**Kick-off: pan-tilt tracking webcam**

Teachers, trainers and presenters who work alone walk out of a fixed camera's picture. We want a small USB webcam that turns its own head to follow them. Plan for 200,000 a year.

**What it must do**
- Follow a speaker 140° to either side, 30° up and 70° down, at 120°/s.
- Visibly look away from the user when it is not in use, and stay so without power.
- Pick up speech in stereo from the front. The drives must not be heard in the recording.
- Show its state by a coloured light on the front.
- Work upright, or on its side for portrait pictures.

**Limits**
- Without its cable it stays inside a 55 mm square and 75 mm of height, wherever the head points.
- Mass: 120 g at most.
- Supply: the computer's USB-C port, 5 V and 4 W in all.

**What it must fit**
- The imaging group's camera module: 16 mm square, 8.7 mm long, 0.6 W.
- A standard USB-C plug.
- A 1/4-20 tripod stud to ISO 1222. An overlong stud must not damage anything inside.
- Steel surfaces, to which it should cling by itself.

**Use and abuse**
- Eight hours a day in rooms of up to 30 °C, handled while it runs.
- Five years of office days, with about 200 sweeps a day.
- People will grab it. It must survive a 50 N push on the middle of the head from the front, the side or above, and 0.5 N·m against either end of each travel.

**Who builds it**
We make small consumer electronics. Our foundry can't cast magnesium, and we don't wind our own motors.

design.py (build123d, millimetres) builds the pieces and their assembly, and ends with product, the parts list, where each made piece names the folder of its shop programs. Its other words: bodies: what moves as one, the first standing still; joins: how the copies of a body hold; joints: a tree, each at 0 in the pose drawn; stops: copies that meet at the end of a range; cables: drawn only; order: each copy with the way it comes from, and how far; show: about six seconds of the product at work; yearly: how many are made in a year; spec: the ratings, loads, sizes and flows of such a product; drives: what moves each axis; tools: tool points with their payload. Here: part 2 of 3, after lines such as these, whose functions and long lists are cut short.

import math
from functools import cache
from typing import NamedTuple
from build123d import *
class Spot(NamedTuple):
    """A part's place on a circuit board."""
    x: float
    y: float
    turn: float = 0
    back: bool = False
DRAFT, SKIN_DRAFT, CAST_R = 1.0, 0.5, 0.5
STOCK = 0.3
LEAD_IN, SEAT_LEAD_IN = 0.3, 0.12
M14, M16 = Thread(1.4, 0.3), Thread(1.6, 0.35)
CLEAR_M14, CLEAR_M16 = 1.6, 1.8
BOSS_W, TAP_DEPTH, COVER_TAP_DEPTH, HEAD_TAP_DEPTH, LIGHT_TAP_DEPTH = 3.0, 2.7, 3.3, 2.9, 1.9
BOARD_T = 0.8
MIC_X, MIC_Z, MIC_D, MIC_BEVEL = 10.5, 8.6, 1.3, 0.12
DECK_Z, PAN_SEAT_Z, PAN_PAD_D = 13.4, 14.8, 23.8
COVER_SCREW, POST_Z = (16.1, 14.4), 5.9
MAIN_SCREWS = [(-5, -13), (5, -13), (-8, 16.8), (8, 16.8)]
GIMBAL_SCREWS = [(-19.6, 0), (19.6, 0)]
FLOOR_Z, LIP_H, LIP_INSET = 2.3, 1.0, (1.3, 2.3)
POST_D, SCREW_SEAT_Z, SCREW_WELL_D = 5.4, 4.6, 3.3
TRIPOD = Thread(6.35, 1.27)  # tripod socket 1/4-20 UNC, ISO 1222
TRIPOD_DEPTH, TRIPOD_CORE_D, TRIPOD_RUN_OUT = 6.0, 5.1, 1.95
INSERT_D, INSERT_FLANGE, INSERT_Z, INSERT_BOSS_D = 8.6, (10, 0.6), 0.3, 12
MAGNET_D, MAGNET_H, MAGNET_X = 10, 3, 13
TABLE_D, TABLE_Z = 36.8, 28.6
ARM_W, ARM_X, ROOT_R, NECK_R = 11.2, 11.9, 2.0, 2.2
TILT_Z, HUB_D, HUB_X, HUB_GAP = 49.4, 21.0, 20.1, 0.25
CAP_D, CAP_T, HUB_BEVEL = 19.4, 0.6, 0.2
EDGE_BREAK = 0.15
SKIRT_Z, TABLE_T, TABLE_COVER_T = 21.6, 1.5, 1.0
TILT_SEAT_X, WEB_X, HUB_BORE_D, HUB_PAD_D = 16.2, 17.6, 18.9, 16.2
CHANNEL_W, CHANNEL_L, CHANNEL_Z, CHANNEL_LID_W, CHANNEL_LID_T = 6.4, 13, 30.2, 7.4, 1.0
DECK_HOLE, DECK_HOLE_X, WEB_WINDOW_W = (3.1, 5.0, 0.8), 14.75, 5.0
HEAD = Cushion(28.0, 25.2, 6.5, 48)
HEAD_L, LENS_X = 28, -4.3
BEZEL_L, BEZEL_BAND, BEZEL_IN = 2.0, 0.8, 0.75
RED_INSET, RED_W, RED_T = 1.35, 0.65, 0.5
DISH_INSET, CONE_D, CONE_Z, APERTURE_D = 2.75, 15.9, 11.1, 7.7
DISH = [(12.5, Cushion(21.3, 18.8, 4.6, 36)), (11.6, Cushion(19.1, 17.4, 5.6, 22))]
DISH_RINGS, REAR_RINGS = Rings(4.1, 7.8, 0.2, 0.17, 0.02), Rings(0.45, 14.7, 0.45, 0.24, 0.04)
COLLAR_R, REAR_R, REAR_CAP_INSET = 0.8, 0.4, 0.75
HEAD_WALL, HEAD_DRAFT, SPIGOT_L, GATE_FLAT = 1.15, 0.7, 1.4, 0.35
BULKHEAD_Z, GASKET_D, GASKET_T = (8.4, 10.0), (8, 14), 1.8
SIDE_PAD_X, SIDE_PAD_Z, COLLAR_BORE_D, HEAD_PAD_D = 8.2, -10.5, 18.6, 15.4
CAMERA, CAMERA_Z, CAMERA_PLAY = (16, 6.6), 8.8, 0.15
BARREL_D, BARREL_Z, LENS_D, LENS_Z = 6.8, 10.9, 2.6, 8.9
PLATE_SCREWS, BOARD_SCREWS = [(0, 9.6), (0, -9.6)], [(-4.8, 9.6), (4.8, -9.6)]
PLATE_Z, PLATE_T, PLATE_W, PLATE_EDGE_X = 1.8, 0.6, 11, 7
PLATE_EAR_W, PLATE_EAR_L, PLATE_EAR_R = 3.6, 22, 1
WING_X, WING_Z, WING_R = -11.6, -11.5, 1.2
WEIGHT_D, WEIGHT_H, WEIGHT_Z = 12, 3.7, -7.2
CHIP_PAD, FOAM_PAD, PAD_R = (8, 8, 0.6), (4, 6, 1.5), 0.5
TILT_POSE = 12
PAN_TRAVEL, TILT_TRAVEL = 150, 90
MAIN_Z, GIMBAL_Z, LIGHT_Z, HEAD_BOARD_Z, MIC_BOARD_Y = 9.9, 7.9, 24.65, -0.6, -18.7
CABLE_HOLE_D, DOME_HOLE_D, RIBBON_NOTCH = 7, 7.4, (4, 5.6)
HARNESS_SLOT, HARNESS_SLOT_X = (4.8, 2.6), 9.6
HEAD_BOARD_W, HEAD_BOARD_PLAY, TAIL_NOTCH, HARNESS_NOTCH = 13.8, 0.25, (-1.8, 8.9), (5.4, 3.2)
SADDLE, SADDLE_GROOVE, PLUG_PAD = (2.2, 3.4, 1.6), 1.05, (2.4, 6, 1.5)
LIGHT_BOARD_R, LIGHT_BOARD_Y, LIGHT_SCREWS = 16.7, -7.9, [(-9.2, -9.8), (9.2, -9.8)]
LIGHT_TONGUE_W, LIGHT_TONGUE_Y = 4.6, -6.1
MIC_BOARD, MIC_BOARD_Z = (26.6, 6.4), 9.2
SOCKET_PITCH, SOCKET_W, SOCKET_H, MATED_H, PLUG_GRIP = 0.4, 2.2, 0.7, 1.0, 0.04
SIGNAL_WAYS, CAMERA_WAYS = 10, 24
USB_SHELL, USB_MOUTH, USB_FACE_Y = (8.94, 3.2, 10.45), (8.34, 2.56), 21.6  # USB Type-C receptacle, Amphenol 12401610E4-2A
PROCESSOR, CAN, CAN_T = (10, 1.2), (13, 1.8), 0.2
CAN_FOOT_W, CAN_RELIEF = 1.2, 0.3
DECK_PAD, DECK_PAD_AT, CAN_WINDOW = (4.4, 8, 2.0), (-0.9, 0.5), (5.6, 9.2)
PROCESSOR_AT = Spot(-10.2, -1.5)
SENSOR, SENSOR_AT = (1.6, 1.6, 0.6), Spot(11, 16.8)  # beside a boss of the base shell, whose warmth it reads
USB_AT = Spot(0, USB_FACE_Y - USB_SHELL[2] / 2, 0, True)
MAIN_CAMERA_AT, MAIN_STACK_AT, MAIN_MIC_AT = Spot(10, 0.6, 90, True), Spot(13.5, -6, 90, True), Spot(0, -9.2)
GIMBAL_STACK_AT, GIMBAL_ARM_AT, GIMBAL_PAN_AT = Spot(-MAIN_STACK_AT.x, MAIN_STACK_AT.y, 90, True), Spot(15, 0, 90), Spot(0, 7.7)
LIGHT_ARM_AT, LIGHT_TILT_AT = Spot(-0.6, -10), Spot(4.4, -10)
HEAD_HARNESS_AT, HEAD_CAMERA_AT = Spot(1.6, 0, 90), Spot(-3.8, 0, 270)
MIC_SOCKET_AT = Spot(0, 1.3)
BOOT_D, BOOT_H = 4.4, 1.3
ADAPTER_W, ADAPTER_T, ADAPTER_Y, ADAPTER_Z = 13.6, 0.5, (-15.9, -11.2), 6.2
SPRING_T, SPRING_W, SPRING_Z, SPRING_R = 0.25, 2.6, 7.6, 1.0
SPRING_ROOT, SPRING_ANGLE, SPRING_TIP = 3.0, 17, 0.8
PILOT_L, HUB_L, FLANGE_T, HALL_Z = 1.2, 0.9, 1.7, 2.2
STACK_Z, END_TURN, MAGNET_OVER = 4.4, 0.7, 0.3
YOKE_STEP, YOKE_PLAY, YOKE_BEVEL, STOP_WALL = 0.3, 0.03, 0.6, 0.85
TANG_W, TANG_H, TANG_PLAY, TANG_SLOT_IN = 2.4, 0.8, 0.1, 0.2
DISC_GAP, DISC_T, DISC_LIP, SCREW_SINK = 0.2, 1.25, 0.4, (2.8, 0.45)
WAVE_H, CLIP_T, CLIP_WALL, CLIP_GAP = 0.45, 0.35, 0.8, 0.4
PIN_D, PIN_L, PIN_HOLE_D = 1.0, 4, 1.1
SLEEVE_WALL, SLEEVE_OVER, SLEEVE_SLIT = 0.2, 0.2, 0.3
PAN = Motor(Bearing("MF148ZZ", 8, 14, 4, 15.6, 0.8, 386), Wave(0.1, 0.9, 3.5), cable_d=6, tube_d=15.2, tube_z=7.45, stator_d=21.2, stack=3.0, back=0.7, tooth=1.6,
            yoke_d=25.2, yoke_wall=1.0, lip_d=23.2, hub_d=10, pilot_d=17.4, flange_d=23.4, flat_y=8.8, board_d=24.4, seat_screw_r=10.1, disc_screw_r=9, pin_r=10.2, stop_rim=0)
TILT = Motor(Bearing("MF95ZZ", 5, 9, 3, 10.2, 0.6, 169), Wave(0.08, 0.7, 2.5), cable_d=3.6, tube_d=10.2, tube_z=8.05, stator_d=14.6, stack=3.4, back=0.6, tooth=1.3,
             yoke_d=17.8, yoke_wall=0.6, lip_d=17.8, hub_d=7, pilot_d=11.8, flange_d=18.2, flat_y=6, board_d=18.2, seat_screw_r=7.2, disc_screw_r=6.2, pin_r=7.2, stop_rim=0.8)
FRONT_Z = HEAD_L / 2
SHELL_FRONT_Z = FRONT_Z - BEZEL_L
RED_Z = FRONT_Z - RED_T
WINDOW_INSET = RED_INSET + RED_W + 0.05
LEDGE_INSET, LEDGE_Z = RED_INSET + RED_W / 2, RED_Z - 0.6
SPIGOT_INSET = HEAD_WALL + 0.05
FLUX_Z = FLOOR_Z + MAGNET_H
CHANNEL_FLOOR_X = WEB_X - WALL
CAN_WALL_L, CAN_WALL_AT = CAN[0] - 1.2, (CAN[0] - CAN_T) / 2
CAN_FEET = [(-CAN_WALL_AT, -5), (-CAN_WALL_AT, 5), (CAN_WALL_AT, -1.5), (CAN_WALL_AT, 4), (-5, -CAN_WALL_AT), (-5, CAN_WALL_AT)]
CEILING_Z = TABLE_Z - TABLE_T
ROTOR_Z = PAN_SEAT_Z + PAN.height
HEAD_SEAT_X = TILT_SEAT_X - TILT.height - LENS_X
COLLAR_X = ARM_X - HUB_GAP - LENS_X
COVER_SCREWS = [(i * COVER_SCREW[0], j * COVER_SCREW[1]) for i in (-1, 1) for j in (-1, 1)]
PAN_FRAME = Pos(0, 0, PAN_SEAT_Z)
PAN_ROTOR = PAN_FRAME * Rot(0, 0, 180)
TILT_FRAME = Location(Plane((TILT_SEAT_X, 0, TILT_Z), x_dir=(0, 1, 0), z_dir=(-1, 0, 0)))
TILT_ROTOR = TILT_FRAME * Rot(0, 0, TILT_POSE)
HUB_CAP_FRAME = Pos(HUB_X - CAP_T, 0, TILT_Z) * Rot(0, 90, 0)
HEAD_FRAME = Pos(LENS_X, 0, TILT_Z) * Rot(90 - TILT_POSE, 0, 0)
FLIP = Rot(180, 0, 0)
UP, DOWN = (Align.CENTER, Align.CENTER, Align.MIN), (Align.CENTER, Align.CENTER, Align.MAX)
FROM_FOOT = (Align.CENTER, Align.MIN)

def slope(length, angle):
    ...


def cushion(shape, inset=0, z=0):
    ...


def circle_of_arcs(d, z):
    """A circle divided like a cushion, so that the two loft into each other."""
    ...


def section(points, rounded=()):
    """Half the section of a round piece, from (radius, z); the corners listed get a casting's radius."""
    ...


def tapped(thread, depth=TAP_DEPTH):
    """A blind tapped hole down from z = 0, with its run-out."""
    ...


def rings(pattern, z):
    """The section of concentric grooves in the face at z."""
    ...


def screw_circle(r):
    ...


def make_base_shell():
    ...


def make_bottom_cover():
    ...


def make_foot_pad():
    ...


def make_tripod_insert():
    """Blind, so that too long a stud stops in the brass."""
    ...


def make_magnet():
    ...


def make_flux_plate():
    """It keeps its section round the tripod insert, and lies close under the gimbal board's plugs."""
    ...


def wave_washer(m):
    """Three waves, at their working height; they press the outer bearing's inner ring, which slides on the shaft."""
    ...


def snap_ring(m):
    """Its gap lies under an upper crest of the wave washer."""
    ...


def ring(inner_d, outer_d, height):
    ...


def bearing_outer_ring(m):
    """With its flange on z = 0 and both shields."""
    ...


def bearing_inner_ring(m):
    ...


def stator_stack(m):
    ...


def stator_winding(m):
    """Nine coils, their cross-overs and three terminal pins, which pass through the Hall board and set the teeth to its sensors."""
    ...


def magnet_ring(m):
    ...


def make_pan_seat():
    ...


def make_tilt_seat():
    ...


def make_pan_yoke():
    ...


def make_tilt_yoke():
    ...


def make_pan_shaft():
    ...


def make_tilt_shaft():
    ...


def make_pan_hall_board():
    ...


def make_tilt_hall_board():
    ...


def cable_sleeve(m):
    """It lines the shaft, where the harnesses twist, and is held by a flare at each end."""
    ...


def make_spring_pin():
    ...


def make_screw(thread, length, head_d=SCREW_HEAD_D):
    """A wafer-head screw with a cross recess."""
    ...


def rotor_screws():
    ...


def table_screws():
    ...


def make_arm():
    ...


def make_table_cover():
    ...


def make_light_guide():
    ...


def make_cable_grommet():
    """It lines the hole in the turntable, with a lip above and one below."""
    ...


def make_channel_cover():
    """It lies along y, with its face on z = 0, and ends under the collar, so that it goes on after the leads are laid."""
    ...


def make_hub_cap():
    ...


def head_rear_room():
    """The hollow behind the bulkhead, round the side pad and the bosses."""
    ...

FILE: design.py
@cache
def head_casting():
    with BuildPart() as shell:
        extrude(cushion(HEAD, 0, -FRONT_Z), HEAD_L - BEZEL_L)
        fillet(shell.edges().group_by(Axis.Z)[0], REAR_R)
        with Locations(Plane.YZ):
            Cylinder(HUB_D / 2, COLLAR_X, align=UP)
        fillet(shell.edges(Select.NEW), COLLAR_R)
        chamfer(shell.edges().group_by(Axis.X)[-1], EDGE_BREAK)
        add(head_rear_room(), mode=Mode.SUBTRACT)
        extrude(cushion(HEAD, HEAD_WALL, BULKHEAD_Z[1]), FRONT_Z, mode=Mode.SUBTRACT)
        with Locations((0, 0, BULKHEAD_Z[0])):
            Cylinder(GASKET_D[1] / 2 + 0.3, BULKHEAD_Z[1], align=UP, mode=Mode.SUBTRACT)
        # The collar's bore, with the pad that takes the tilt rotor
        bore_r, pad_r, core_r = COLLAR_BORE_D / 2, HEAD_PAD_D / 2, TILT.hub_d / 2 - STOCK
        with BuildSketch():
            with BuildLine():
                Polyline((SIDE_PAD_X - 0.5, 0), (SIDE_PAD_X - 0.5, core_r - 0.1), (HEAD_SEAT_X + STOCK, core_r), (HEAD_SEAT_X + STOCK, pad_r), (HEAD_SEAT_X - STOCK, pad_r),
                         (HEAD_SEAT_X - STOCK, bore_r - 0.15), (COLLAR_X, bore_r), (COLLAR_X, 0), close=True)
            make_face()
        revolve(axis=Axis.X, mode=Mode.SUBTRACT)
        # The pocket for the yoke's tang
        with BuildSketch(Plane.YZ.offset(HEAD_SEAT_X + STOCK)):
            with Locations((0.1 - TILT.yoke_d / 2 + TILT.yoke_wall / 2, 0)):
                RectangleRounded(TILT.yoke_wall + YOKE_STEP + 0.45, TANG_W + 3 * TANG_PLAY, 0.2)
        extrude(amount=-STOCK - TANG_H - 0.2, taper=DRAFT, mode=Mode.SUBTRACT)
    return shell.part


def head_rotor_screws():
    """As (y, z) in the head."""
    return [(-y, -x) for x, y in screw_circle(TILT.disc_screw_r)]


def make_head_shell():
    seat_face, through = Plane.YZ.offset(HEAD_SEAT_X), HEAD_SEAT_X - SIDE_PAD_X + 0.3
    with BuildPart() as shell:
        add(head_casting())
        extrude(cushion(HEAD, REAR_CAP_INSET, -FRONT_Z), CAP_T, mode=Mode.SUBTRACT)
        with Locations(seat_face):
            Cylinder(HEAD_PAD_D / 2 + 0.5, 1, align=UP, mode=Mode.SUBTRACT)
            Cylinder(TILT.hub_d / 2, through, align=DOWN, mode=Mode.SUBTRACT)
            Cone(TILT.hub_d / 2, TILT.hub_d / 2 + LEAD_IN, LEAD_IN, align=DOWN, mode=Mode.SUBTRACT)
            with Locations(head_rotor_screws()):
                Cylinder(M14.d / 2, through, align=DOWN, mode=Mode.SUBTRACT)
        with Locations([Pos(x, y, PLATE_Z) * FLIP for x, y in PLATE_SCREWS] + [Pos(x, y, HEAD_BOARD_Z) * FLIP for x, y in BOARD_SCREWS]):
            add(tapped(M14, HEAD_TAP_DEPTH), mode=Mode.SUBTRACT)
    return shell.part


def make_bezel():
    with BuildPart() as bezel:
        loft([cushion(HEAD, 0, SHELL_FRONT_Z), cushion(HEAD, 0.02, SHELL_FRONT_Z + BEZEL_BAND), cushion(HEAD, BEZEL_IN - 0.2, FRONT_Z - 0.15), cushion(HEAD, BEZEL_IN, FRONT_Z)], ruled=True)
        end_z = SHELL_FRONT_Z - SPIGOT_L
        loft([cushion(HEAD, SPIGOT_INSET + LEAD_IN, end_z), cushion(HEAD, SPIGOT_INSET, end_z + LEAD_IN), cushion(HEAD, SPIGOT_INSET, SHELL_FRONT_Z)], ruled=True)
        extrude(cushion(HEAD, RED_INSET - 0.05, RED_Z), 1, mode=Mode.SUBTRACT)
        opening = [(LEDGE_INSET - 0.16, RED_Z), (LEDGE_INSET - 0.15, LEDGE_Z), (SPIGOT_INSET + 1.05, SHELL_FRONT_Z), (SPIGOT_INSET + 1.1, BULKHEAD_Z[1])]
        loft([cushion(HEAD, inset, z) for inset, z in opening], ruled=True, mode=Mode.SUBTRACT)
    return bezel.part


def make_red_ring():
    with BuildPart() as trim:
        extrude(cushion(HEAD, RED_INSET), RED_T)
        extrude(cushion(HEAD, RED_INSET + RED_W), RED_T, mode=Mode.SUBTRACT)
    return trim.part


def make_window():
    """The cover glass: it lies on the surround's rim, flush with the red ring, and seals the lens in."""
    with BuildPart() as window:
        extrude(cushion(HEAD, WINDOW_INSET), RED_T)
    return window.part


def make_lens_surround():
    with BuildPart() as surround:
        flank = [(WINDOW_INSET + 1.4, BULKHEAD_Z[1]), (SPIGOT_INSET + 1.1, SHELL_FRONT_Z), (LEDGE_INSET + 0.01, LEDGE_Z), (LEDGE_INSET, RED_Z)]
        loft([cushion(HEAD, inset, z) for inset, z in flank], ruled=True)
        loft([circle_of_arcs(CONE_D, CONE_Z), *[cushion(shape, 0, z) for z, shape in DISH[::-1]], cushion(HEAD, DISH_INSET, RED_Z)], mode=Mode.SUBTRACT)
        revolve(rings(DISH_RINGS, CONE_Z), Axis.Z, mode=Mode.SUBTRACT)
        Hole(APERTURE_D / 2)
        Box(HEAD.width - 2 * (LEDGE_INSET + GATE_FLAT), HEAD.height, HEAD_L, mode=Mode.INTERSECT)  # flats under the red ring keep the gate off the bezel
    return surround.part


def make_lens_gasket():
    return ring(*GASKET_D, GASKET_T)


def make_camera_module():
    """Its front face lies on z = 0."""
    size, length = CAMERA
    barrel_r, top, seat = BARREL_D / 2, BARREL_Z - CAMERA_Z, LENS_Z - CAMERA_Z
    with BuildPart() as camera:
        with BuildSketch():
            RectangleRounded(size, size, 1.3)
        extrude(amount=-length)
        revolve(section([(0, 0), (barrel_r, 0), (barrel_r, top - 0.1), (barrel_r - 0.1, top), (barrel_r - 0.7, top), (LENS_D / 2, seat + 0.9), (LENS_D / 2, seat), (0, seat)]), Axis.Z)
    return camera.part


def make_front_lens():
    with BuildPart() as lens:
        with BuildSketch(Plane.XZ):
            with BuildLine():
                Polyline((0, 0.8), (0, 0), (LENS_D / 2, 0), (LENS_D / 2, 0.4))
                TangentArc((0, 0.8), (LENS_D / 2, 0.4), tangent=(1, 0))
            make_face()
        revolve(axis=Axis.Z)
    return lens.part


def make_heat_plate():
    """Its face for the camera lies on z = 0."""
    outer_r, end_z = WING_R + PLATE_T, WING_Z - PLATE_Z
    with BuildPart() as plate:
        with BuildSketch(Plane.XZ) as edge:
            with BuildLine():
                Polyline((PLATE_EDGE_X, 0), (WING_X, 0), (WING_X, end_z), (WING_X + PLATE_T, end_z), (WING_X + PLATE_T, -PLATE_T), (PLATE_EDGE_X, -PLATE_T), close=True)
            make_face()
            fillet(edge.vertices().sort_by_distance((WING_X + PLATE_T, -PLATE_T))[0], WING_R)
            fillet(edge.vertices().sort_by_distance((WING_X - 1, 1))[0], outer_r)
        extrude(amount=PLATE_W / 2, both=True)
        with BuildSketch():
            RectangleRounded(PLATE_EAR_W, PLATE_EAR_L, PLATE_EAR_R)
        extrude(amount=-PLATE_T)
        with Locations(PLATE_SCREWS):
            Hole(CLEAR_M14 / 2)
        with Locations(Plane.YZ.offset(WING_X) * Pos(0, WEIGHT_Z - PLATE_Z)):
            Hole(CLEAR_M14 / 2, 1)
    return plate.part


def make_counterweight():
    with BuildPart() as weight:
        Cylinder(WEIGHT_D / 2, WEIGHT_H, align=UP)
        chamfer(weight.edges().filter_by(GeomType.CIRCLE).sort_by(Axis.Z)[-1], LEAD_IN)
        Hole(M14.d / 2)
    return weight.part


def flat_pad(length, width, thickness):
    with BuildPart() as pad:
        with BuildSketch():
            RectangleRounded(length, width, PAD_R)
        extrude(amount=thickness)
    return pad.part


def make_chip_pad():
    return flat_pad(*CHIP_PAD)


def make_conductive_foam():
    return flat_pad(*FOAM_PAD)


def make_deck_pad():
    return flat_pad(*DECK_PAD)


def make_plug_pad():
    return flat_pad(*PLUG_PAD)


def make_cable_saddle():
    """It is bonded down over a harness, which runs along x and is bonded in its groove, so that no twist reaches the plug."""
    length, width, height = SADDLE
    with BuildPart() as saddle:
        with BuildSketch(Plane.YZ):
            Rectangle(width, height, align=FROM_FOOT)
            SlotOverall(2 * SADDLE_GROOVE, SADDLE_GROOVE, rotation=90, mode=Mode.SUBTRACT)
        extrude(amount=length / 2, both=True)
    return saddle.part


def rear_cap_blank():
    with BuildPart() as blank:
        extrude(cushion(HEAD, REAR_CAP_INSET + 0.05), CAP_T)
    return blank.part


def make_rear_cap():
    with BuildPart() as cap:
        add(rear_cap_blank())
        revolve(rings(REAR_RINGS, CAP_T), Axis.Z, mode=Mode.SUBTRACT)
    return cap.part


# Boards, connectors and their fittings

def symmetric_board(right_half, screws, hole_d):
    """A board round a hole in its middle, from the right half of its outline."""
    with BuildPart() as board:
        with BuildSketch() as outline:
            Polygon([*right_half, *[(-x, y) for x, y in right_half[::-1]]], align=None)
            fillet(outline.vertices(), 0.8)
            Circle(hole_d / 2, mode=Mode.SUBTRACT)
            with Locations(screws):
                Circle(CLEAR_M14 / 2, mode=Mode.SUBTRACT)
        extrude(amount=BOARD_T)
    return board.part


def make_main_board():
    return symmetric_board([(14, -14.8), (14, -11), (17.6, -11), (17.6, 12.4), (14, 12.4), (14, 19), (6, 20.3)], MAIN_SCREWS, CABLE_HOLE_D)


def make_gimbal_board():
    """The tripod insert stands in its middle; the pan ribbon passes through the notch, and the arm harness through the slot."""
    with BuildPart() as board:
        add(symmetric_board([(14, -14.6), (14, -12), (20.5, -10), (21.5, -3), (21.5, 3), (20.5, 10), (14, 12), (7.2, 12), (5, 10.6)], GIMBAL_SCREWS, DOME_HOLE_D))
        with BuildSketch():
            RectangleRounded(*RIBBON_NOTCH, 0.8, align=FROM_FOOT)
            with Locations((HARNESS_SLOT_X, 0)):
                RectangleRounded(*HARNESS_SLOT, 0.8)
        extrude(amount=BOARD_T, mode=Mode.SUBTRACT)
    return board.part


def make_light_board():
    with BuildPart() as board:
        with BuildSketch() as outline:
            Circle(LIGHT_BOARD_R)
            with Locations((0, LIGHT_BOARD_Y)):
                Rectangle(TABLE_D, TABLE_D, align=FROM_FOOT, mode=Mode.SUBTRACT)
            with Locations((LIGHT_ARM_AT.x, LIGHT_TONGUE_Y)):
                Rectangle(LIGHT_TONGUE_W, LIGHT_TONGUE_W, align=(Align.CENTER, Align.MAX))
            fillet(outline.vertices(), 0.8)
            with Locations(LIGHT_SCREWS):
                Circle(CLEAR_M14 / 2, mode=Mode.SUBTRACT)
        extrude(amount=BOARD_T)
    return board.part


def make_head_board():
    """It follows the shell's wall; one notch lets the camera's tail round to its rear face, one lets the harness down to the tilt shaft."""
    with BuildPart() as board:
        with BuildSketch() as outline:
            add(cushion(HEAD, HEAD_WALL + slope(HEAD_BOARD_Z + FRONT_Z, HEAD_DRAFT) + HEAD_BOARD_PLAY))
            Rectangle(HEAD_BOARD_W, HEAD.height, mode=Mode.INTERSECT)
            with Locations(TAIL_NOTCH):
                Rectangle(HEAD.width, HEAD.height, align=(Align.MAX, Align.MIN), mode=Mode.SUBTRACT)
            with Locations((HARNESS_NOTCH[0], 0)):
                Rectangle(HEAD.width, HARNESS_NOTCH[1], align=(Align.MIN, Align.CENTER), mode=Mode.SUBTRACT)
            fillet(outline.vertices(), 0.45)
            for x, y in BOARD_SCREWS:  # open slots, which leave no thin bridge at the edge
                SlotCenterPoint((x, -1.2 * y), (x, -y), CLEAR_M14, mode=Mode.SUBTRACT)
        extrude(amount=BOARD_T)
    return board.part


def make_microphone_board():
    with BuildPart() as board:
        with BuildSketch():
            RectangleRounded(*MIC_BOARD, 0.8)
            with Locations([(s * MIC_X, MIC_Z - MIC_BOARD_Z) for s in (-1, 1)]):
                Circle(0.25, mode=Mode.SUBTRACT)
        extrude(amount=BOARD_T)
    return board.part


def socket_length(ways):
    return ways / 2 * SOCKET_PITCH + 1.6


def plug_tongue(ways, grip=0):
    """The outline that socket and plug share; its cut corner keys them."""
    with BuildSketch(Plane.XY.offset(0.2)) as tongue:
        Rectangle(socket_length(ways) - 0.8 + grip, SOCKET_W - 0.8 + grip)
        chamfer(tongue.vertices().sort_by_distance((9, 9))[0], 0.4)
    return tongue.sketch


def make_socket(ways):
    with BuildPart() as socket:
        Box(socket_length(ways), SOCKET_W, SOCKET_H, align=UP)
        extrude(plug_tongue(ways), SOCKET_H, mode=Mode.SUBTRACT)
    return socket.part


def make_plug(ways, mated=MATED_H):
    """In the frame of its socket."""
    with BuildPart() as plug:
        extrude(plug_tongue(ways, PLUG_GRIP), SOCKET_H - 0.2)
        with Locations((0, 0, SOCKET_H)):
            Box(socket_length(ways), SOCKET_W, mated - SOCKET_H, align=UP)
    return plug.part


def make_usb_socket():
    """It stands on z = 0 with its mouth toward +y."""
    width, height, length = USB_SHELL
    mouth = Plane.XZ.offset(-length / 2) * Pos(0, height / 2)
    with BuildPart() as socket:
        with BuildSketch(mouth):
            SlotOverall(width, height)
        extrude(amount=length)
        with BuildSketch(mouth):
            SlotOverall(*USB_MOUTH)
        extrude(amount=6.2, mode=Mode.SUBTRACT)
        with Locations((0, length / 2 - 1.6, height / 2)):
            Box(6.69, 5, 0.7, align=(Align.CENTER, Align.MAX, Align.CENTER))
    return socket.part


def make_processor():
    with BuildPart() as chip:
        Box(PROCESSOR[0], PROCESSOR[0], PROCESSOR[1], align=UP)
    return chip.part


def make_temperature_sensor():
    with BuildPart() as chip:
        Box(*SENSOR, align=UP)
    return chip.part


def make_shield_can():
    """It is soldered on with the chips, by its feet, and its walls clear the tracks between them; the deck pad goes in afterwards, through its window."""
    size, height = CAN
    with BuildPart() as can:
        for plane in (Plane.XZ, Plane.YZ):
            with BuildSketch(plane) as fold:
                RectangleRounded(size, 2 * height, 2 * CAN_T)
                RectangleRounded(size - 2 * CAN_T, 2 * (height - CAN_T), CAN_T, mode=Mode.SUBTRACT)
                Rectangle(size, height, align=(Align.CENTER, Align.MAX), mode=Mode.SUBTRACT)
            extrude(amount=CAN_WALL_L / 2, both=True)
        with BuildSketch():
            with Locations(DECK_PAD_AT):
                RectangleRounded(*CAN_WINDOW, PAD_R)
        extrude(amount=height, mode=Mode.SUBTRACT)
        with BuildSketch():
            Rectangle(size, size)
            with Locations(CAN_FEET):
                Rectangle(CAN_FOOT_W, CAN_FOOT_W, mode=Mode.SUBTRACT)
        extrude(amount=CAN_RELIEF, mode=Mode.SUBTRACT)
    return can.part


def make_microphone_boot():
    with BuildPart() as boot:
        revolve(section([(MIC_D / 2, 0), (BOOT_D / 2, 0), (BOOT_D / 2, BOOT_H - 0.5), (BOOT_D / 2 - 0.6, BOOT_H), (MIC_D / 2 + 0.4, BOOT_H), (MIC_D / 2, BOOT_H - 0.4)]), Axis.Z)
    return boot.part


def make_adapter_plate():
    """Its foot lies under z = 0."""
    front, back = ADAPTER_Y
    end_z = ADAPTER_Z - MAIN_Z
    with BuildPart() as plate:
        with BuildSketch(Plane.YZ) as edge:
            with BuildLine():
                Polyline((back, 0), (front, 0), (front, end_z), (front + ADAPTER_T, end_z), (front + ADAPTER_T, -ADAPTER_T), (back, -ADAPTER_T), close=True)
            make_face()
            fillet(edge.vertices().sort_by_distance((front + ADAPTER_T, -ADAPTER_T))[0], ADAPTER_T)
            fillet(edge.vertices().sort_by_distance((front - 1, 1))[0], 2 * ADAPTER_T)
        extrude(amount=ADAPTER_W / 2, both=True)
        with Locations(MAIN_SCREWS[:2]):
            Hole(CLEAR_M14 / 2)
    return plate.part


def spring_arm():
    """The straight length of an arm that just reaches the microphone board."""
    angle = math.radians(SPRING_ANGLE)
    rise = ADAPTER_Y[0] - MIC_BOARD_Y - BOARD_T - SPRING_T
    return (rise - 2 * (SPRING_R + SPRING_T / 2) * (1 - math.cos(angle))) / math.sin(angle)


def make_microphone_spring():
    """Its root lies on z = 0; two arms rise to flat tips."""
    mid_r = SPRING_R + SPRING_T / 2
    with BuildPart() as spring:
        with BuildSketch(Plane.XZ):
            with BuildLine():
                root = Line((0, SPRING_T / 2), (SPRING_ROOT / 2, SPRING_T / 2))
                knee = JernArc(root @ 1, root % 1, mid_r, SPRING_ANGLE)
                arm = PolarLine(knee @ 1, spring_arm(), SPRING_ANGLE)
                heel = JernArc(arm @ 1, arm % 1, mid_r, -SPRING_ANGLE)
                PolarLine(heel @ 1, SPRING_TIP, 0)
            trace(line_width=SPRING_T)
        extrude(amount=SPRING_W / 2, both=True)
        mirror(about=Plane.YZ)
    return spring.part


# Where the boards and their parts stand

MAIN_FRAME = Pos(0, 0, MAIN_Z)
GIMBAL_FRAME = Pos(0, 0, GIMBAL_Z) * Rot(0, 180, 0)
LIGHT_FRAME = Pos(0, 0, LIGHT_Z)
MIC_FRAME = Location(Plane((0, MIC_BOARD_Y, MIC_BOARD_Z), x_dir=(-1, 0, 0), z_dir=(0, 1, 0)))
HEAD_BOARD_FRAME = HEAD_FRAME * Pos(0, 0, HEAD_BOARD_Z) * FLIP
PAN_HALL_FRAME, TILT_HALL_FRAME = PAN_FRAME * Pos(0, 0, HALL_Z), TILT_FRAME * Pos(0, 0, HALL_Z)
WING_FRAME = HEAD_FRAME * Pos(WING_X, 0, 0) * Rot(0, 90, 0)


def on_board(frame, spot):
    return frame * Pos(spot.x, spot.y, 0 if spot.back else BOARD_T) * Rot(0, 0, spot.turn) * Rot(0, 180 * spot.back, 0)


def bearing_places(frame, m):
    return [frame * Pos(0, 0, -m.bearing.flange_t), frame * Pos(0, 0, m.collar_z) * FLIP]


def screwed_up(frame, points, z):
    return [frame * Pos(x, y, z) * FLIP for x, y in points]


CHIP_FRAME = on_board(MAIN_FRAME, PROCESSOR_AT)
SIGNAL_PLACES = [on_board(PAN_HALL_FRAME, PAN.socket), on_board(TILT_HALL_FRAME, TILT.socket), on_board(LIGHT_FRAME, LIGHT_TILT_AT), on_board(LIGHT_FRAME, LIGHT_ARM_AT),
                 on_board(GIMBAL_FRAME, GIMBAL_ARM_AT), on_board(GIMBAL_FRAME, GIMBAL_PAN_AT), on_board(MAIN_FRAME, MAIN_MIC_AT), on_board(MIC_FRAME, MIC_SOCKET_AT)]
STACK_PLACE = on_board(GIMBAL_FRAME, GIMBAL_STACK_AT)
CAMERA_PLACES = [on_board(MAIN_FRAME, MAIN_CAMERA_AT), on_board(HEAD_BOARD_FRAME, HEAD_HARNESS_AT), on_board(HEAD_BOARD_FRAME, HEAD_CAMERA_AT)]
# The camera harness is anchored in the head, the arm, the turntable and the base; the arm harness in the turntable and the base
SADDLE_PLACES = [on_board(HEAD_BOARD_FRAME, Spot(4.2, 0)), Pos(CHANNEL_FLOOR_X, 1.1, 35.2) * Rot(0, -90, 0), Pos(6.8, 1.1, CEILING_Z) * FLIP,
                 on_board(MAIN_FRAME, Spot(5.8, MAIN_CAMERA_AT.y, 0, True)), on_board(LIGHT_FRAME, Spot(LIGHT_ARM_AT.x, -7.4, 90)), on_board(MAIN_FRAME, Spot(-5.2, 0, 0, True))]
SCREW_PLACES = {
    "Pan seat": screwed_up(Pos(), screw_circle(PAN.seat_screw_r), DECK_Z),
    "Pan rotor": screwed_up(PAN_ROTOR, screw_circle(PAN.disc_screw_r), PAN.disc_z + SCREW_SINK[1]),
    "Tilt seat": screwed_up(TILT_FRAME, screw_circle(TILT.seat_screw_r), TILT_SEAT_X - WEB_X),
    "Tilt rotor": screwed_up(TILT_ROTOR, screw_circle(TILT.disc_screw_r), TILT.disc_z + SCREW_SINK[1]),
    "Main board": screwed_up(MAIN_FRAME, MAIN_SCREWS[2:], 0),
    "Gimbal board": screwed_up(Pos(), GIMBAL_SCREWS, GIMBAL_Z - BOARD_T),
    "Table cover": screwed_up(Pos(), table_screws(), SKIRT_Z),
    "Heat plate": screwed_up(HEAD_FRAME, PLATE_SCREWS, PLATE_Z - PLATE_T),
    "Head board": screwed_up(HEAD_FRAME, BOARD_SCREWS, HEAD_BOARD_Z - BOARD_T),
    "Counterweight": screwed_up(WING_FRAME, [(-WEIGHT_Z, 0)], 0)}

if __name__ == "__main__":
    short_screw, screw, long_screw, cover_screw = make_screw(M14, 2.2), make_screw(M14, 3), make_screw(M14, 3.5), make_screw(M16, 4, 2.8)

    signal_socket, signal_plug, camera_socket, camera_plug = make_socket(SIGNAL_WAYS), make_plug(SIGNAL_WAYS), make_socket(CAMERA_WAYS), make_plug(CAMERA_WAYS)
    magnet, boot, saddle, pin = make_magnet(), make_microphone_boot(), make_cable_saddle(), make_spring_pin()
    pan_outer, pan_inner = bearing_outer_ring(PAN), bearing_inner_ring(PAN)
    tilt_outer, tilt_inner = bearing_outer_ring(TILT), bearing_inner_ring(TILT)
    magnet_seat, pin_z = Pos(0, 0, STACK_Z - MAGNET_OVER), HALL_Z + BOARD_T - PIN_L
    assembly = Compound(children=[
        Pos() * make_base_shell(),  # Base shell-1
        Pos() * make_bottom_cover(),  # Bottom cover-1
        Pos() * make_foot_pad(),  # Foot pad-1
        Pos(0, 0, INSERT_Z) * make_tripod_insert(),  # Tripod insert-1
        *[Pos(s * MAGNET_X, 0, FLOOR_Z) * magnet for s in (-1, 1)],  # Mounting magnet
        Pos(0, 0, FLUX_Z) * make_flux_plate(),  # Flux plate-1
        *[place * cover_screw for place in screwed_up(Pos(), COVER_SCREWS, SCREW_SEAT_Z)],  # Cover screw
        MAIN_FRAME * make_main_board(),  # Main board-1
        on_board(MAIN_FRAME, USB_AT) * make_usb_socket(),  # USB socket-1
        CHIP_FRAME * make_processor(),  # Processor-1
        on_board(MAIN_FRAME, SENSOR_AT) * make_temperature_sensor(),  # Temperature sensor-1
        CHIP_FRAME * make_shield_can(),  # Shield can-1
        CHIP_FRAME * Pos(*DECK_PAD_AT, PROCESSOR[1]) * make_deck_pad(),  # Deck pad-1
        Pos(MAIN_CAMERA_AT.x, MAIN_CAMERA_AT.y, GIMBAL_Z) * make_plug_pad(),  # Plug pad-1
        STACK_PLACE * make_plug(SIGNAL_WAYS, MAIN_Z - GIMBAL_Z),  # Stacking header-1
        GIMBAL_FRAME * make_gimbal_board(),  # Gimbal board-1
        MIC_FRAME * make_microphone_board(),  # Microphone board-1
        *[Pos(s * MIC_X, MIC_BOARD_Y, MIC_Z) * Rot(90, 0, 0) * boot for s in (-1, 1)],  # Microphone boot
        MAIN_FRAME * make_adapter_plate(),  # Adapter plate-1
        Pos(0, ADAPTER_Y[0], SPRING_Z) * Rot(90, 0, 0) * make_microphone_spring(),  # Microphone spring-1
        PAN_FRAME * make_pan_seat(),  # Pan seat-1
        PAN_FRAME * stator_stack(PAN),  # Pan stator-1
        PAN_FRAME * stator_winding(PAN),  # Pan winding-1
        PAN_HALL_FRAME * make_pan_hall_board(),  # Pan Hall board-1
        PAN_FRAME * Pos(PAN.pin_r, 0, pin_z) * pin,  # Spring pin-1
        *[place * pan_outer for place in bearing_places(PAN_FRAME, PAN)],  # Pan bearing outer ring
        *[place * pan_inner for place in bearing_places(PAN_FRAME, PAN)],  # Pan bearing inner ring
        PAN_ROTOR * make_pan_yoke(),  # Pan yoke-1
        PAN_ROTOR * magnet_seat * magnet_ring(PAN),  # Pan magnet ring-1
        PAN_ROTOR * make_pan_shaft(),  # Pan shaft-1
        PAN_ROTOR * Pos(0, 0, PAN.wave_z) * wave_washer(PAN),  # Pan wave washer-1
        PAN_ROTOR * Pos(0, 0, PAN.groove_z) * snap_ring(PAN),  # Pan snap ring-1
        PAN_ROTOR * cable_sleeve(PAN),  # Cable sleeve-1
        Pos() * make_arm(),  # Arm-1
        Pos(0, 0, SKIRT_Z) * make_table_cover(),  # Table cover-1
        Pos() * make_light_guide(),  # Light guide-1
        LIGHT_FRAME * make_light_board(),  # Light board-1
        Location(Plane.YZ.offset(ARM_X)) * Pos(0, CHANNEL_Z + 0.05) * make_channel_cover(),  # Channel cover-1
        Pos(DECK_HOLE_X, 0, CEILING_Z) * make_cable_grommet(),  # Cable grommet-1
        HUB_CAP_FRAME * make_hub_cap(),  # Hub cap-1
        TILT_FRAME * make_tilt_seat(),  # Tilt seat-1
        TILT_FRAME * stator_stack(TILT),  # Tilt stator-1
        TILT_FRAME * stator_winding(TILT),  # Tilt winding-1
        TILT_HALL_FRAME * make_tilt_hall_board(),  # Tilt Hall board-1
        TILT_FRAME * Pos(TILT.pin_r, 0, pin_z) * pin,  # Spring pin-2
        *[place * tilt_outer for place in bearing_places(TILT_FRAME, TILT)],  # Tilt bearing outer ring
        *[place * tilt_inner for place in bearing_places(TILT_FRAME, TILT)],  # Tilt bearing inner ring
        TILT_ROTOR * make_tilt_yoke(),  # Tilt yoke-1
        TILT_ROTOR * magnet_seat * magnet_ring(TILT),  # Tilt magnet ring-1
        TILT_ROTOR * make_tilt_shaft(),  # Tilt shaft-1
        TILT_ROTOR * Pos(0, 0, TILT.wave_z) * wave_washer(TILT),  # Tilt wave washer-1
        TILT_ROTOR * Pos(0, 0, TILT.groove_z) * snap_ring(TILT),  # Tilt snap ring-1
        TILT_ROTOR * cable_sleeve(TILT),  # Tilt sleeve-1
        HEAD_FRAME * make_head_shell(),  # Head shell-1
        HEAD_FRAME * make_bezel(),  # Bezel-1
        HEAD_FRAME * Pos(0, 0, RED_Z) * make_red_ring(),  # Red ring-1
        HEAD_FRAME * Pos(0, 0, RED_Z) * make_window(),  # Window-1
        HEAD_FRAME * make_lens_surround(),  # Lens surround-1
        HEAD_FRAME * Pos(0, 0, CAMERA_Z) * make_lens_gasket(),  # Lens gasket-1
        HEAD_FRAME * Pos(0, 0, CAMERA_Z) * make_camera_module(),  # Camera module-1
        HEAD_FRAME * Pos(0, 0, LENS_Z) * make_front_lens(),  # Front lens-1
        HEAD_FRAME * Pos(0, 0, PLATE_Z) * make_chip_pad(),  # Chip pad-1
        HEAD_FRAME * Pos(0, 0, PLATE_Z) * make_heat_plate(),  # Heat plate-1
        WING_FRAME * Pos(2.5, 0, -FOAM_PAD[2]) * make_conductive_foam(),  # Conductive foam-1
        WING_FRAME * Pos(-WEIGHT_Z, 0, PLATE_T) * make_counterweight(),  # Counterweight-1
        HEAD_BOARD_FRAME * make_head_board(),  # Head board-1
        HEAD_FRAME * Pos(0, 0, CAP_T - FRONT_Z) * FLIP * make_rear_cap(),  # Rear cap-1
        *[place * signal_socket for place in [*SIGNAL_PLACES, STACK_PLACE]],  # Signal socket
        *[place * signal_plug for place in SIGNAL_PLACES],  # Signal plug
        *[place * camera_socket for place in CAMERA_PLACES],  # Camera socket
        *[place * camera_plug for place in CAMERA_PLACES],  # Camera plug
        *[place * saddle for place in SADDLE_PLACES],  # Cable saddle
        *[place * screw for places in SCREW_PLACES.values() for place in places],  # Screw
        *[place * long_screw for place in screwed_up(MAIN_FRAME, MAIN_SCREWS[:2], -ADAPTER_T)],  # Adapter screw
        *[place * short_screw for place in screwed_up(LIGHT_FRAME, LIGHT_SCREWS, 0)],  # Light board screw
    ])


# The product

GREY, BLACK = "#636468 paint", "#232325 paint"
DIE_CAST = "aluminium A380"
LAMINATE = "FR4"
PAN_MOTOR = "frameless brushless outrunner motor 23 x 3, bore 15.2, 9 slots, 12 poles of N35H, skewed by 10 degrees, 5 V, 0.004 N m"
TILT_MOTOR = "frameless brushless outrunner motor 16.5 x 3.4, bore 10.2, 9 slots, 12 poles of N35H, over 70 % of their pitch and skewed by 10 degrees, 5 V, 0.0018 N m"
CAMERA_UNIT = "autofocus camera module 16 x 16, 1/1.5 inch, 50 megapixels, f/1.9, 0.6 W"


def made(name, material, finish, **more):
    return {name: {"folder": name.lower().replace(" ", "_"), "material": material, "finish": finish, **more}}


def bought(name, what, material, finish, grams, **more):
    return {name: {"bought": what, "material": material, "finish": finish, "grams": grams, **more}}


def thread_at(thread, start, way, length, male=False):
    return {"male": male, "d": thread.d, "pitch": thread.pitch, "from": list(start), "to": list(Vector(start) + Vector(way) * length)}


def tapped_up(thread, points, z, depth=TAP_DEPTH):
    return [thread_at(thread, (x, y, z), (0, 0, 1), depth) for x, y in points]


def screws(name, thread, length):
    return bought(name, f"wafer-head screw M{thread.d} x {length}, cross recess, with locking patch", "bolt steel 23MnB4", "blackened steel", round(0.02 + 0.006 * length * thread.d ** 2, 2),
                  threads=[thread_at(thread, (0, 0, 0), (0, 0, -1), length, True)])


def motor_pieces(axis, m, unit, grams):
    b, wave = m.bearing, m.wave
    bearing = f"{b.name} flanged ball bearing {b.bore} x {b.d} x {b.width}, shielded, static rating {b.static_n} N"
    washer = f"wave spring washer {b.bore + 0.1:g} x {m.inner_ring_d:g} x {wave.thickness}, free height {wave.free}, {wave.newtons} N at {WAVE_H}"
    return (made(f"{axis} seat", "aluminium 6061-T6", "aluminium", threads=tapped_up(M14, screw_circle(m.seat_screw_r), 0, FLANGE_T))
            | made(f"{axis} yoke", "mild steel S235", "nickel")
            | made(f"{axis} shaft", "aluminium 7075-T6", "aluminium")
            | made(f"{axis} Hall board", LAMINATE, "green")
            | bought(f"{axis} stator", unit, "laminated silicon steel", "steel", grams[0])
            | bought(f"{axis} winding", unit, "copper", "copper", grams[1])
            | bought(f"{axis} magnet ring", unit, "neodymium", "nickel", grams[2])
            | bought(f"{axis} bearing outer ring", bearing, "bearing steel 100Cr6", "steel", grams[3])
            | bought(f"{axis} bearing inner ring", bearing, "bearing steel 100Cr6", "steel", grams[4])
            | bought(f"{axis} wave washer", washer, "spring steel", "steel", grams[5], flexible=True)
            | bought(f"{axis} snap ring", f"snap ring for shaft {b.bore}, section {CLIP_WALL} x {CLIP_T}", "spring steel", "blackened steel", grams[6], flexible=True))


def sleeving(name, m, grams):
    return bought(name, f"PTFE sleeving {m.cable_d - 2 * SLEEVE_WALL:g} x {m.cable_d:g}, flared and slit", "PTFE", "white plastic", grams, flexible=True)


def copies(name, *numbers):
    return [f"{name}-{n}" for n in numbers]


def screws_of(*held):
    holders = [name for name, places in SCREW_PLACES.items() for _ in places]
    return [f"Screw-{n}" for n, name in enumerate(holders, 1) if name in held]


def stator_copies(axis, number):
    return [f"{axis} {name}-1" for name in ("seat", "stator", "winding", "Hall board")] + copies(f"{axis} bearing outer ring", 1, 2) + screws_of(f"{axis} seat") + [
        f"{name}-{number}" for name in ("Spring pin", "Signal socket", "Signal plug")]


def rotor_copies(axis):
    return [f"{axis} {name}-1" for name in ("yoke", "magnet ring", "shaft", "wave washer", "snap ring")] + copies(f"{axis} bearing inner ring", 1, 2) + screws_of(f"{axis} rotor")


def motor_joins(axis, number):
    """The inner ring at the collar has a retaining compound of medium strength, which lets go for repair; the other one slides under the wave washer."""
    seat, yoke, shaft, board = (f"{axis} {name}-1" for name in ("seat", "yoke", "shaft", "Hall board"))
    return [[yoke, shaft, "glue"], [f"{axis} snap ring-1", shaft, "snap"], [f"{axis} magnet ring-1", yoke, "glue"], [f"{axis} stator-1", seat, "glue"], [board, seat, "glue"], [f"{axis} winding-1", board, "solder"],
            [f"Spring pin-{number}", seat, "press"], [f"Signal socket-{number}", board, "solder"],
            *[[outer, seat, "glue"] for outer in copies(f"{axis} bearing outer ring", 1, 2)], [f"{axis} bearing inner ring-2", shaft, "glue"]]


def way(frame, x, y, z):
    return [round(v, 5) for v in (frame * Pos(x, y, z)).position - frame.position]


def put(names, direction=None, travel=30):
    step = {"put": [names] if isinstance(names, str) else names}
    return step | {"from": direction, "travel": travel} if direction else step


def slid(name, *moves):
    return {"put": [name], "path": [list(move) for move in moves]}


def group(name, *steps):
    return {"group": name, "steps": list(steps)}


def motor_groups(axis, number, frame, sleeve):
    """Stator and rotor, each built aside. The winding's pins are soldered on the Hall board's back before both go on the seat."""
    up, down = way(frame, 0, 0, 1), way(frame, 0, 0, -1)
    lower, upper = [[f"{axis} bearing {name} ring-{n}" for name in ("outer", "inner")] for n in (1, 2)]
    return [group(f"{axis} sensors", put(f"{axis} Hall board-1"), put(f"Signal socket-{number}", down), put([f"{axis} stator-1", f"{axis} winding-1"], up), put(f"Signal plug-{number}", down)),
            group(f"{axis} stator", put(f"{axis} seat-1"), put(f"Spring pin-{number}", down), put(f"@{axis} sensors", up), put(lower, down), put(upper, up)),
            group(f"{axis} rotor", put(f"{axis} shaft-1"), put(f"{axis} yoke-1", down), put(f"{axis} magnet ring-1", down), put(sleeve, up))]


def motor_steps(axis, frame, link):
    """The stator is screwed into its casting; the link follows with the rotor, and the snap ring closes the shaft over the wave washer."""
    up, down = way(frame, 0, 0, 1), way(frame, 0, 0, -1)
    return [put(f"@{axis} stator", up, 45), put(screws_of(f"{axis} seat"), down), put(link, up, 45), put(f"{axis} wave washer-1", down), put(f"{axis} snap ring-1", down)]


def via(body, point, direction, frame=Pos()):
    return [body, [round(v, 3) for v in (frame * Pos(point)).position], way(frame, *direction)]


ABOVE, BELOW, RIGHT, LEFT, FRONT, REAR = [0, 0, 1], [0, 0, -1], [1, 0, 0], [-1, 0, 0], [0, -1, 0], [0, 1, 0]
LENS_SIDE, CAP_SIDE = way(HEAD_FRAME, 0, 0, 1), way(HEAD_FRAME, 0, 0, -1)
WING_OUT, WING_IN = way(HEAD_FRAME, -1, 0, 0), way(HEAD_FRAME, 1, 0, 0)

product = {
    "name": "Pan-tilt tracking webcam",
    "yearly": 200000,
    "pieces": (
        made("Base shell", DIE_CAST, BLACK, threads=tapped_up(M16, COVER_SCREWS, POST_Z, COVER_TAP_DEPTH) + tapped_up(M14, MAIN_SCREWS, MAIN_Z + BOARD_T) + tapped_up(M14, GIMBAL_SCREWS, GIMBAL_Z))
        | made("Bottom cover", "PBT-GF30", "#1c1c1e plastic")
        | made("Foot pad", "rubber EPDM", "dark grey rubber")
        | made("Tripod insert", "brass C360", "nickel", threads=tapped_up(TRIPOD, [(0, 0)], 0, TRIPOD_DEPTH))
        | made("Flux plate", "steel DC01", "black paint")
        | made("Main board", LAMINATE, "green")
        | made("Gimbal board", LAMINATE, "green")
        | made("Microphone board", LAMINATE, "green")
        | made("Shield can", "nickel silver", "nickel")
        | made("Chip pad", "silicone", "#8fa3b8 rubber")  # both pads are ceramic-filled gap filler of 5 W/m K
        | made("Deck pad", "silicone", "#8fa3b8 rubber")
        | made("Plug pad", "foam", "black foam")
        | made("Cable saddle", "PC-ABS", "black plastic")
        | made("Microphone boot", "silicone", "black rubber")
        | made("Adapter plate", "stainless steel 304", "stainless steel")
        | made("Microphone spring", "stainless spring steel 301", "stainless steel", flexible=True)
        | motor_pieces("Pan", PAN, PAN_MOTOR, (2.0, 1.2, 1.5, 1.3, 0.7, 0.02, 0.06))
        | made("Arm", DIE_CAST, GREY, threads=tapped_up(M14, rotor_screws(), ROTOR_Z) + tapped_up(M14, table_screws(), SKIRT_Z + TABLE_COVER_T) + tapped_up(M14, LIGHT_SCREWS, LIGHT_Z + BOARD_T, LIGHT_TAP_DEPTH))
        | made("Table cover", "PC-ABS", "black plastic")
        | made("Light guide", "PC", "#18191b plastic")  # smoked and diffusing, so dark until it is lit
        | made("Light board", LAMINATE, "green")
        | made("Channel cover", "PC-ABS", "#636468 plastic")
        | made("Cable grommet", "silicone", "black rubber")
        | made("Hub cap", "aluminium 5052-H32", "#77787c anodised aluminium")
        | motor_pieces("Tilt", TILT, TILT_MOTOR, (1.3, 0.6, 1.1, 0.45, 0.22, 0.006, 0.04))
        | made("Head shell", DIE_CAST, GREY, threads=tapped_up(M14, PLATE_SCREWS, PLATE_Z, HEAD_TAP_DEPTH) + tapped_up(M14, BOARD_SCREWS, HEAD_BOARD_Z, HEAD_TAP_DEPTH)
               + [thread_at(M14, (HEAD_SEAT_X, y, z), LEFT, HEAD_SEAT_X - SIDE_PAD_X) for y, z in head_rotor_screws()])
        | made("Bezel", "PC", "#0b0b0c plastic")
        | made("Red ring", "aluminium 5052-H32", "#f0202c anodised aluminium")
        | made("Lens surround", "PC", "#2b2d31 plastic")
        | made("Lens gasket", "foam", "black foam")
        | made("Heat plate", "aluminium 5052-H32", "aluminium")
        | made("Conductive foam", "foam", "grey foam")  # nickel-plated foam
        | made("Counterweight", "brass C360", "brass", threads=tapped_up(M14, [(0, 0)], 0, WEIGHT_H))
        | made("Head board", LAMINATE, "green")
        | made("Rear cap", "aluminium 5052-H32", "#77787c anodised aluminium")
        | bought("Mounting magnet", f"neodymium disc magnet {MAGNET_D} x {MAGNET_H}, N42", "neodymium", "nickel", 1.8)
        | bought("USB socket", "USB Type-C receptacle 12401610E4-2A, 24 contacts, 5 V 3 A", "stainless steel", "stainless steel", 0.8)
        | bought("Processor", "image and neural processor with stacked memory, BGA 10 x 10, 1.2 W", "epoxy", "black plastic", 0.3)
        | bought("Temperature sensor", "digital temperature sensor, SOT-563, I2C, accurate to 1 K", "epoxy", "black plastic", 0.003)
        | bought("Stacking header", "board-to-board header, 10 ways, 0.4 pitch, 2 high", "LCP", "black plastic", 0.03)
        | bought("Signal socket", "board-to-board socket, 10 ways, 0.4 pitch, 0.5 A", "LCP", "black plastic", 0.02)
        | bought("Signal plug", "keyed cable plug, 10 ways, 0.4 pitch, 0.5 A", "LCP", "#d9a441 plastic", 0.02)
        | bought("Camera socket", "board-to-board socket, 24 ways, 0.4 pitch", "LCP", "black plastic", 0.03)
        | bought("Camera plug", "keyed cable plug, 24 ways, 0.4 pitch", "LCP", "#d9a441 plastic", 0.03)
        | bought("Spring pin", f"slotted spring pin ISO 8752 {PIN_D:g} x {PIN_L}", "spring steel", "steel", 0.02)
        | sleeving("Cable sleeve", PAN, 0.1) | sleeving("Tilt sleeve", TILT, 0.06)
        | bought("Window", f"cover glass {HEAD.width - 2 * WINDOW_INSET:g} x {HEAD.height - 2 * WINDOW_INSET:g} x {RED_T}, cut to outline, strengthened, anti-reflection coated", "glass", "clear", 0.56)
        | bought("Camera module", CAMERA_UNIT, "plastics, glass and silicon", "#1a1a1c plastic", 3.2)
        | bought("Front lens", CAMERA_UNIT, "glass", "#27506e plastic", 0.01)
        | screws("Screw", M14, 3) | screws("Light board screw", M14, 2.2) | screws("Adapter screw", M14, 3.5) | screws("Cover screw", M16, 4)),
    "bodies": {
        "base": ["Base shell-1", "Bottom cover-1", *stator_copies("Pan", 1)],
        "arm": ["Arm-1", "Table cover-1", "Light guide-1", "Light board-1", "Channel cover-1", "Cable grommet-1", "Cable sleeve-1", "Hub cap-1", *rotor_copies("Pan"), *stator_copies("Tilt", 2),
                *copies("Light board screw", 1, 2), *screws_of("Table cover"), *copies("Signal socket", 3, 4), *copies("Signal plug", 3, 4), *copies("Cable saddle", 2, 3, 5)],
        "head": ["Head shell-1", "Bezel-1", "Red ring-1", "Window-1", "Lens surround-1", "Lens gasket-1", "Camera module-1", "Front lens-1", "Chip pad-1", "Heat plate-1", "Conductive foam-1", "Tilt sleeve-1", "Cable saddle-1",
                 "Counterweight-1", "Head board-1", "Rear cap-1", *rotor_copies("Tilt"), *screws_of("Heat plate", "Head board", "Counterweight"), *copies("Camera socket", 2, 3), *copies("Camera plug", 2, 3)]},
    "joins": [
        *motor_joins("Pan", 1), *motor_joins("Tilt", 2), ["Cable sleeve-1", "Pan shaft-1", "snap"], ["Tilt sleeve-1", "Tilt shaft-1", "snap"],
        ["Foot pad-1", "Bottom cover-1", "glue"],
        ["Bottom cover-1", "Tripod insert-1", "overmould"],
        *[[magnet, other, "glue"] for magnet in copies("Mounting magnet", 1, 2) for other in ("Bottom cover-1", "Flux plate-1")],
        *[[part, "Main board-1", "solder"] for part in ("USB socket-1", "Processor-1", "Temperature sensor-1", "Shield can-1", "Stacking header-1", "Camera socket-1", "Signal socket-7")],
        *[[socket, "Gimbal board-1", "solder"] for socket in copies("Signal socket", 5, 6, 9)],
        *[[socket, "Light board-1", "solder"] for socket in copies("Signal socket", 3, 4)],
        *[[socket, "Head board-1", "solder"] for socket in copies("Camera socket", 2, 3)],
        ["Signal socket-8", "Microphone board-1", "solder"],
        # Plugs are held by their spring contacts, and come out again
        *[[f"Signal plug-{n}", f"Signal socket-{n}", "press"] for n in range(1, 9)], *[[f"Camera plug-{n}", f"Camera socket-{n}", "press"] for n in range(1, 4)],
        ["Stacking header-1", "Signal socket-9", "press"], ["Microphone spring-1", "Adapter plate-1", "weld"],
        *[[part, "Arm-1", "glue"] for part in ("Light guide-1", "Channel cover-1", "Hub cap-1")],
        *[[part, "Head shell-1", "glue"] for part in ("Bezel-1", "Lens surround-1", "Camera module-1", "Rear cap-1")],
        ["Red ring-1", "Bezel-1", "glue"], ["Window-1", "Lens surround-1", "glue"], ["Conductive foam-1", "Heat plate-1", "glue"], ["Plug pad-1", "Gimbal board-1", "glue"],
        *[[f"Cable saddle-{n}", seat, "glue"] for n, seat in enumerate(("Head board-1", "Arm-1", "Arm-1", "Main board-1", "Light board-1", "Main board-1"), 1)],
        # The silicone pieces stick by a tacky face until they are squeezed
        *[[boot, "Microphone board-1", "glue"] for boot in copies("Microphone boot", 1, 2)],
        ["Chip pad-1", "Heat plate-1", "glue"]],
    # The ranges are those between the stops. The controller keeps to 140 each way in pan and, from level, to 30 up and 70 down in tilt; it parks the head facing down.
    # The Hall signals repeat every 60 degrees: at power-up pan finds its zero by running to a stop at half its rated torque, and tilt by the inertial sensor.
    "joints": [
        {"name": "pan", "type": "hinge", "on": "base", "moves": "arm", "at": [0, 0, PAN_SEAT_Z + STACK_Z], "axis": ABOVE, "range": [-PAN_TRAVEL, PAN_TRAVEL]},
        {"name": "tilt", "type": "hinge", "on": "arm", "moves": "head", "at": [TILT_SEAT_X - STACK_Z, 0, TILT_Z], "axis": LEFT, "range": [-TILT_TRAVEL - TILT_POSE, TILT_TRAVEL - TILT_POSE]}],
    "stops": [*[{"joint": "pan", "at": s * PAN_TRAVEL, "between": ["Arm-1", "Base shell-1"]} for s in (-1, 1)],
              *[{"joint": "tilt", "at": s * TILT_TRAVEL - TILT_POSE, "between": ["Tilt yoke-1", "Arm-1"]} for s in (-1, 1)]],
    "drives": [{"joint": "pan", "by": ["Pan stator-1", "Pan magnet ring-1"], "rated": 0.004, "peak": 0.008, "speed": 120, "brake": False},
               {"joint": "tilt", "by": ["Tilt stator-1", "Tilt magnet ring-1"], "rated": 0.0018, "peak": 0.0035, "speed": 120, "brake": False}],
    "tools": [{"on": "Camera module-1", "at": via("head", (0, 0, BARREL_Z), ABOVE, HEAD_FRAME)[1], "payload_kg": 0}],  # the camera is built in and counts with the head
    # Rails, all from the USB socket's 5 V, 0.8 A, behind a clamp diode, a resettable fuse of 1.5 A and a soft-start transistor:
    #   5 V to the two motor drivers (0.25 A together, and never more than the rest leaves of the 0.8 A) and, through a 0.2 A fuse, the lamps (0.06 A); 1.2 V, 1 A from a step-down converter for the processor and its memory;
    #   3.3 V, 0.25 A from a second converter for the head, flash, microphones and temperature sensor; 1.8 V, 0.02 A from a regulator for the processor's camera pins;
    #   on the head board, in this order, 1.8 V, 0.03 A for the control lines of camera and inertial sensor, 2.8 V, 0.12 A for the pixels and the focus, and 1.1 V, 0.2 A for the camera's core;
    #   3.3 V, 0.03 A from a regulator on the gimbal board for its controller and the Hall sensors.
    # Pan motor: driver U2 of the gimbal board, and two analogue inputs for its Hall sensors, by the pan ribbon.
    # Tilt motor: driver U3, and two analogue inputs, by the arm harness, the light board and the tilt ribbon. The lamp driver is on that harness's I2C pair.
    # Camera and inertial sensor: the processor, by the micro-coaxial harness. Microphones: the processor, by their ribbon. Temperature sensor: the processor, on the same board.
    # There is no brake, fan or stop button: the controller cuts both drivers by their standby pins.
    # It also caps their current, and the processor cuts its own work and the motors' before the metal passes 51 degrees.
    # The ribbons are flat flex, 2.5 wide, and each harness is a bundle of wires wrapped in PTFE tape
    "cables": [
        {"d": 1.0, "finish": "black rubber", "through": [
            via("head", (2.7, 0, -1.92), RIGHT, HEAD_FRAME), via("head", (5.4, 0, -1.92), RIGHT, HEAD_FRAME), via("head", (10.2, 0, -0.4), RIGHT, HEAD_FRAME),
            via("arm", (15.85, 0, TILT_Z + 0.7), RIGHT), via("arm", (18.85, 0, TILT_Z - 2.3), BELOW), via("arm", (18.85, 0.3, 45.2), BELOW), via("arm", (15.98, 1.1, 40.5), BELOW),
            via("arm", (15.98, 1.1, 34.1), BELOW), via("arm", (15.1, 1.1, 30.6), BELOW), via("arm", (15.1, 1.1, 28.3), BELOW), via("arm", (12, 1.1, 25.2), LEFT),
            via("arm", (7.9, 1.1, 26.58), LEFT), via("arm", (4, 1.1, 26.58), LEFT), via("arm", (1, 1.1, 23.58), BELOW),
            via("base", (0.6, 0.6, 12.38), BELOW), via("base", (3.6, 0.6, 9.38), RIGHT), via("base", (8.9, 0.6, 9.38), RIGHT)]},
        {"d": 0.9, "finish": "grey rubber", "through": [  # Arm harness, light board to gimbal board; it twists over 24 mm between its saddles
            via("arm", (-0.6, -8.9, 25.98), REAR), via("arm", (-0.6, -3.5, 25.98), REAR), via("arm", (-0.6, -0.7, 23.18), BELOW),
            via("base", (-0.8, 0, 12.2), BELOW), via("base", (-3.6, 0, 9.4), LEFT), via("base", (-6.6, 0, 9.4), LEFT), via("base", (-12.5, 0, 6.55), LEFT), via("base", (-13.9, 0, 6.55), LEFT)]},
        {"d": 0.2, "finish": "#c8861e plastic", "through": [  # Tilt ribbon, Hall board to light board, with a loop that lets it be plugged outside the turntable
            via("arm", (14.85, 0, 40.9), BELOW), via("arm", (14.2, -0.7, 37), BELOW), via("arm", (14.2, -0.7, 26.4), BELOW), via("arm", (13.4, -0.7, 25.7), LEFT),
            via("arm", (12.2, 1.1, 26.85), REAR), via("arm", (9.5, 10, 26.85), REAR), via("arm", (9.5, 10.9, 26), BELOW), via("arm", (9.5, 10, 25.15), FRONT),
            via("arm", (11.6, 1.6, 26.3), FRONT), via("arm", (10.6, -5.4, 26.3), FRONT), via("arm", (7.6, -7.2, 26.3), LEFT), via("arm", (4.4, -8.9, 26.3), FRONT)]},
        {"d": 0.2, "finish": "#c8861e plastic", "through": [  # Pan ribbon, Hall board to gimbal board
            via("base", (0, 11.3, 16.15), REAR), via("base", (0, 12.1, 15.35), BELOW), via("base", (0, 11.2, 13.5), BELOW), via("base", (0, 10, 12.2), FRONT), via("base", (0, 4.1, 11.9), FRONT),
            via("base", (0, 2.9, 10.7), BELOW), via("base", (0, 3.9, 9.3), REAR), via("base", (0, 4.9, 8.3), BELOW), via("base", (0, 4.9, 7.2), BELOW), via("base", (0, 5.85, 6.25), REAR),
            via("base", (0, 6.6, 6.25), REAR)]},

        {"d": 0.2, "finish": "#c8861e plastic", "through": [  # Microphone ribbon, with a loop that lets it be plugged before the main board goes in
            via("base", (0, -17.05, 11.6), ABOVE), via("base", (0, -17.8, 17.2), ABOVE), via("base", (0, -16.6, 18.4), REAR), via("base", (0, -15.4, 17.2), BELOW),
            via("base", (0, -15.4, 12.9), BELOW), via("base", (0, -14, 11.55), REAR), via("base", (0, -10.3, 11.55), REAR)]},
        {"d": 0.2, "finish": "#c8861e plastic", "through": [  # The camera module's own tail, round the head board's edge to its rear face
            via("head", (-3.8, -8, 2.6), FRONT, HEAD_FRAME), via("head", (-3.8, -9.6, 1), BELOW, HEAD_FRAME), via("head", (-3.8, -9.6, -2.6), BELOW, HEAD_FRAME),
            via("head", (-3.8, -8, -4.2), REAR, HEAD_FRAME), via("head", (-3.8, -3.2, -2.25), REAR, HEAD_FRAME)]}],
    # Plugs pass through sleeves, grommet and slots lengthwise, lying along their leads.
    "order": [
        *motor_groups("Pan", 1, PAN_FRAME, "Cable sleeve-1"), *motor_groups("Tilt", 2, TILT_FRAME, "Tilt sleeve-1"),
        group("heat plate", put("Heat plate-1"), put("Counterweight-1", WING_IN), put(screws_of("Counterweight"), WING_OUT), put("Conductive foam-1", WING_OUT), put("Chip pad-1", LENS_SIDE)),
        group("head board", put("Head board-1"), put(copies("Camera socket", 2, 3), CAP_SIDE)),
        group("head", put("Head shell-1"), put("@Tilt rotor", RIGHT), put(screws_of("Tilt rotor"), RIGHT),
              *[put(names, CAP_SIDE) for names in (["Camera module-1", "Front lens-1"], "@heat plate", screws_of("Heat plate"), "@head board", screws_of("Head board"),
                                                   copies("Camera plug", 2, 3), "Cable saddle-1", "Rear cap-1")],
              *[put(name, LENS_SIDE) for name in ("Lens gasket-1", "Bezel-1", "Lens surround-1", "Window-1", "Red ring-1")]),
        # Ribbon and harness are laid down the open channel before its cover goes on.
        group("arm", put("Arm-1"), slid("Cable grommet-1", (0, 0, 3.9), (-35, 0, 0)), *motor_steps("Tilt", TILT_FRAME, "@head"), put("Hub cap-1", RIGHT),
              slid("Cable saddle-2", (-1, 0, 0), (0, 0, -2), (-40, 0, 0)), slid("Channel cover-1", (-1.9, 0, 0), (0, 0, -0.8), (0, -30, 0)), put("Cable saddle-3", BELOW),
              slid("Light guide-1", (0, 1.3, 0), (0, 0, -20))),
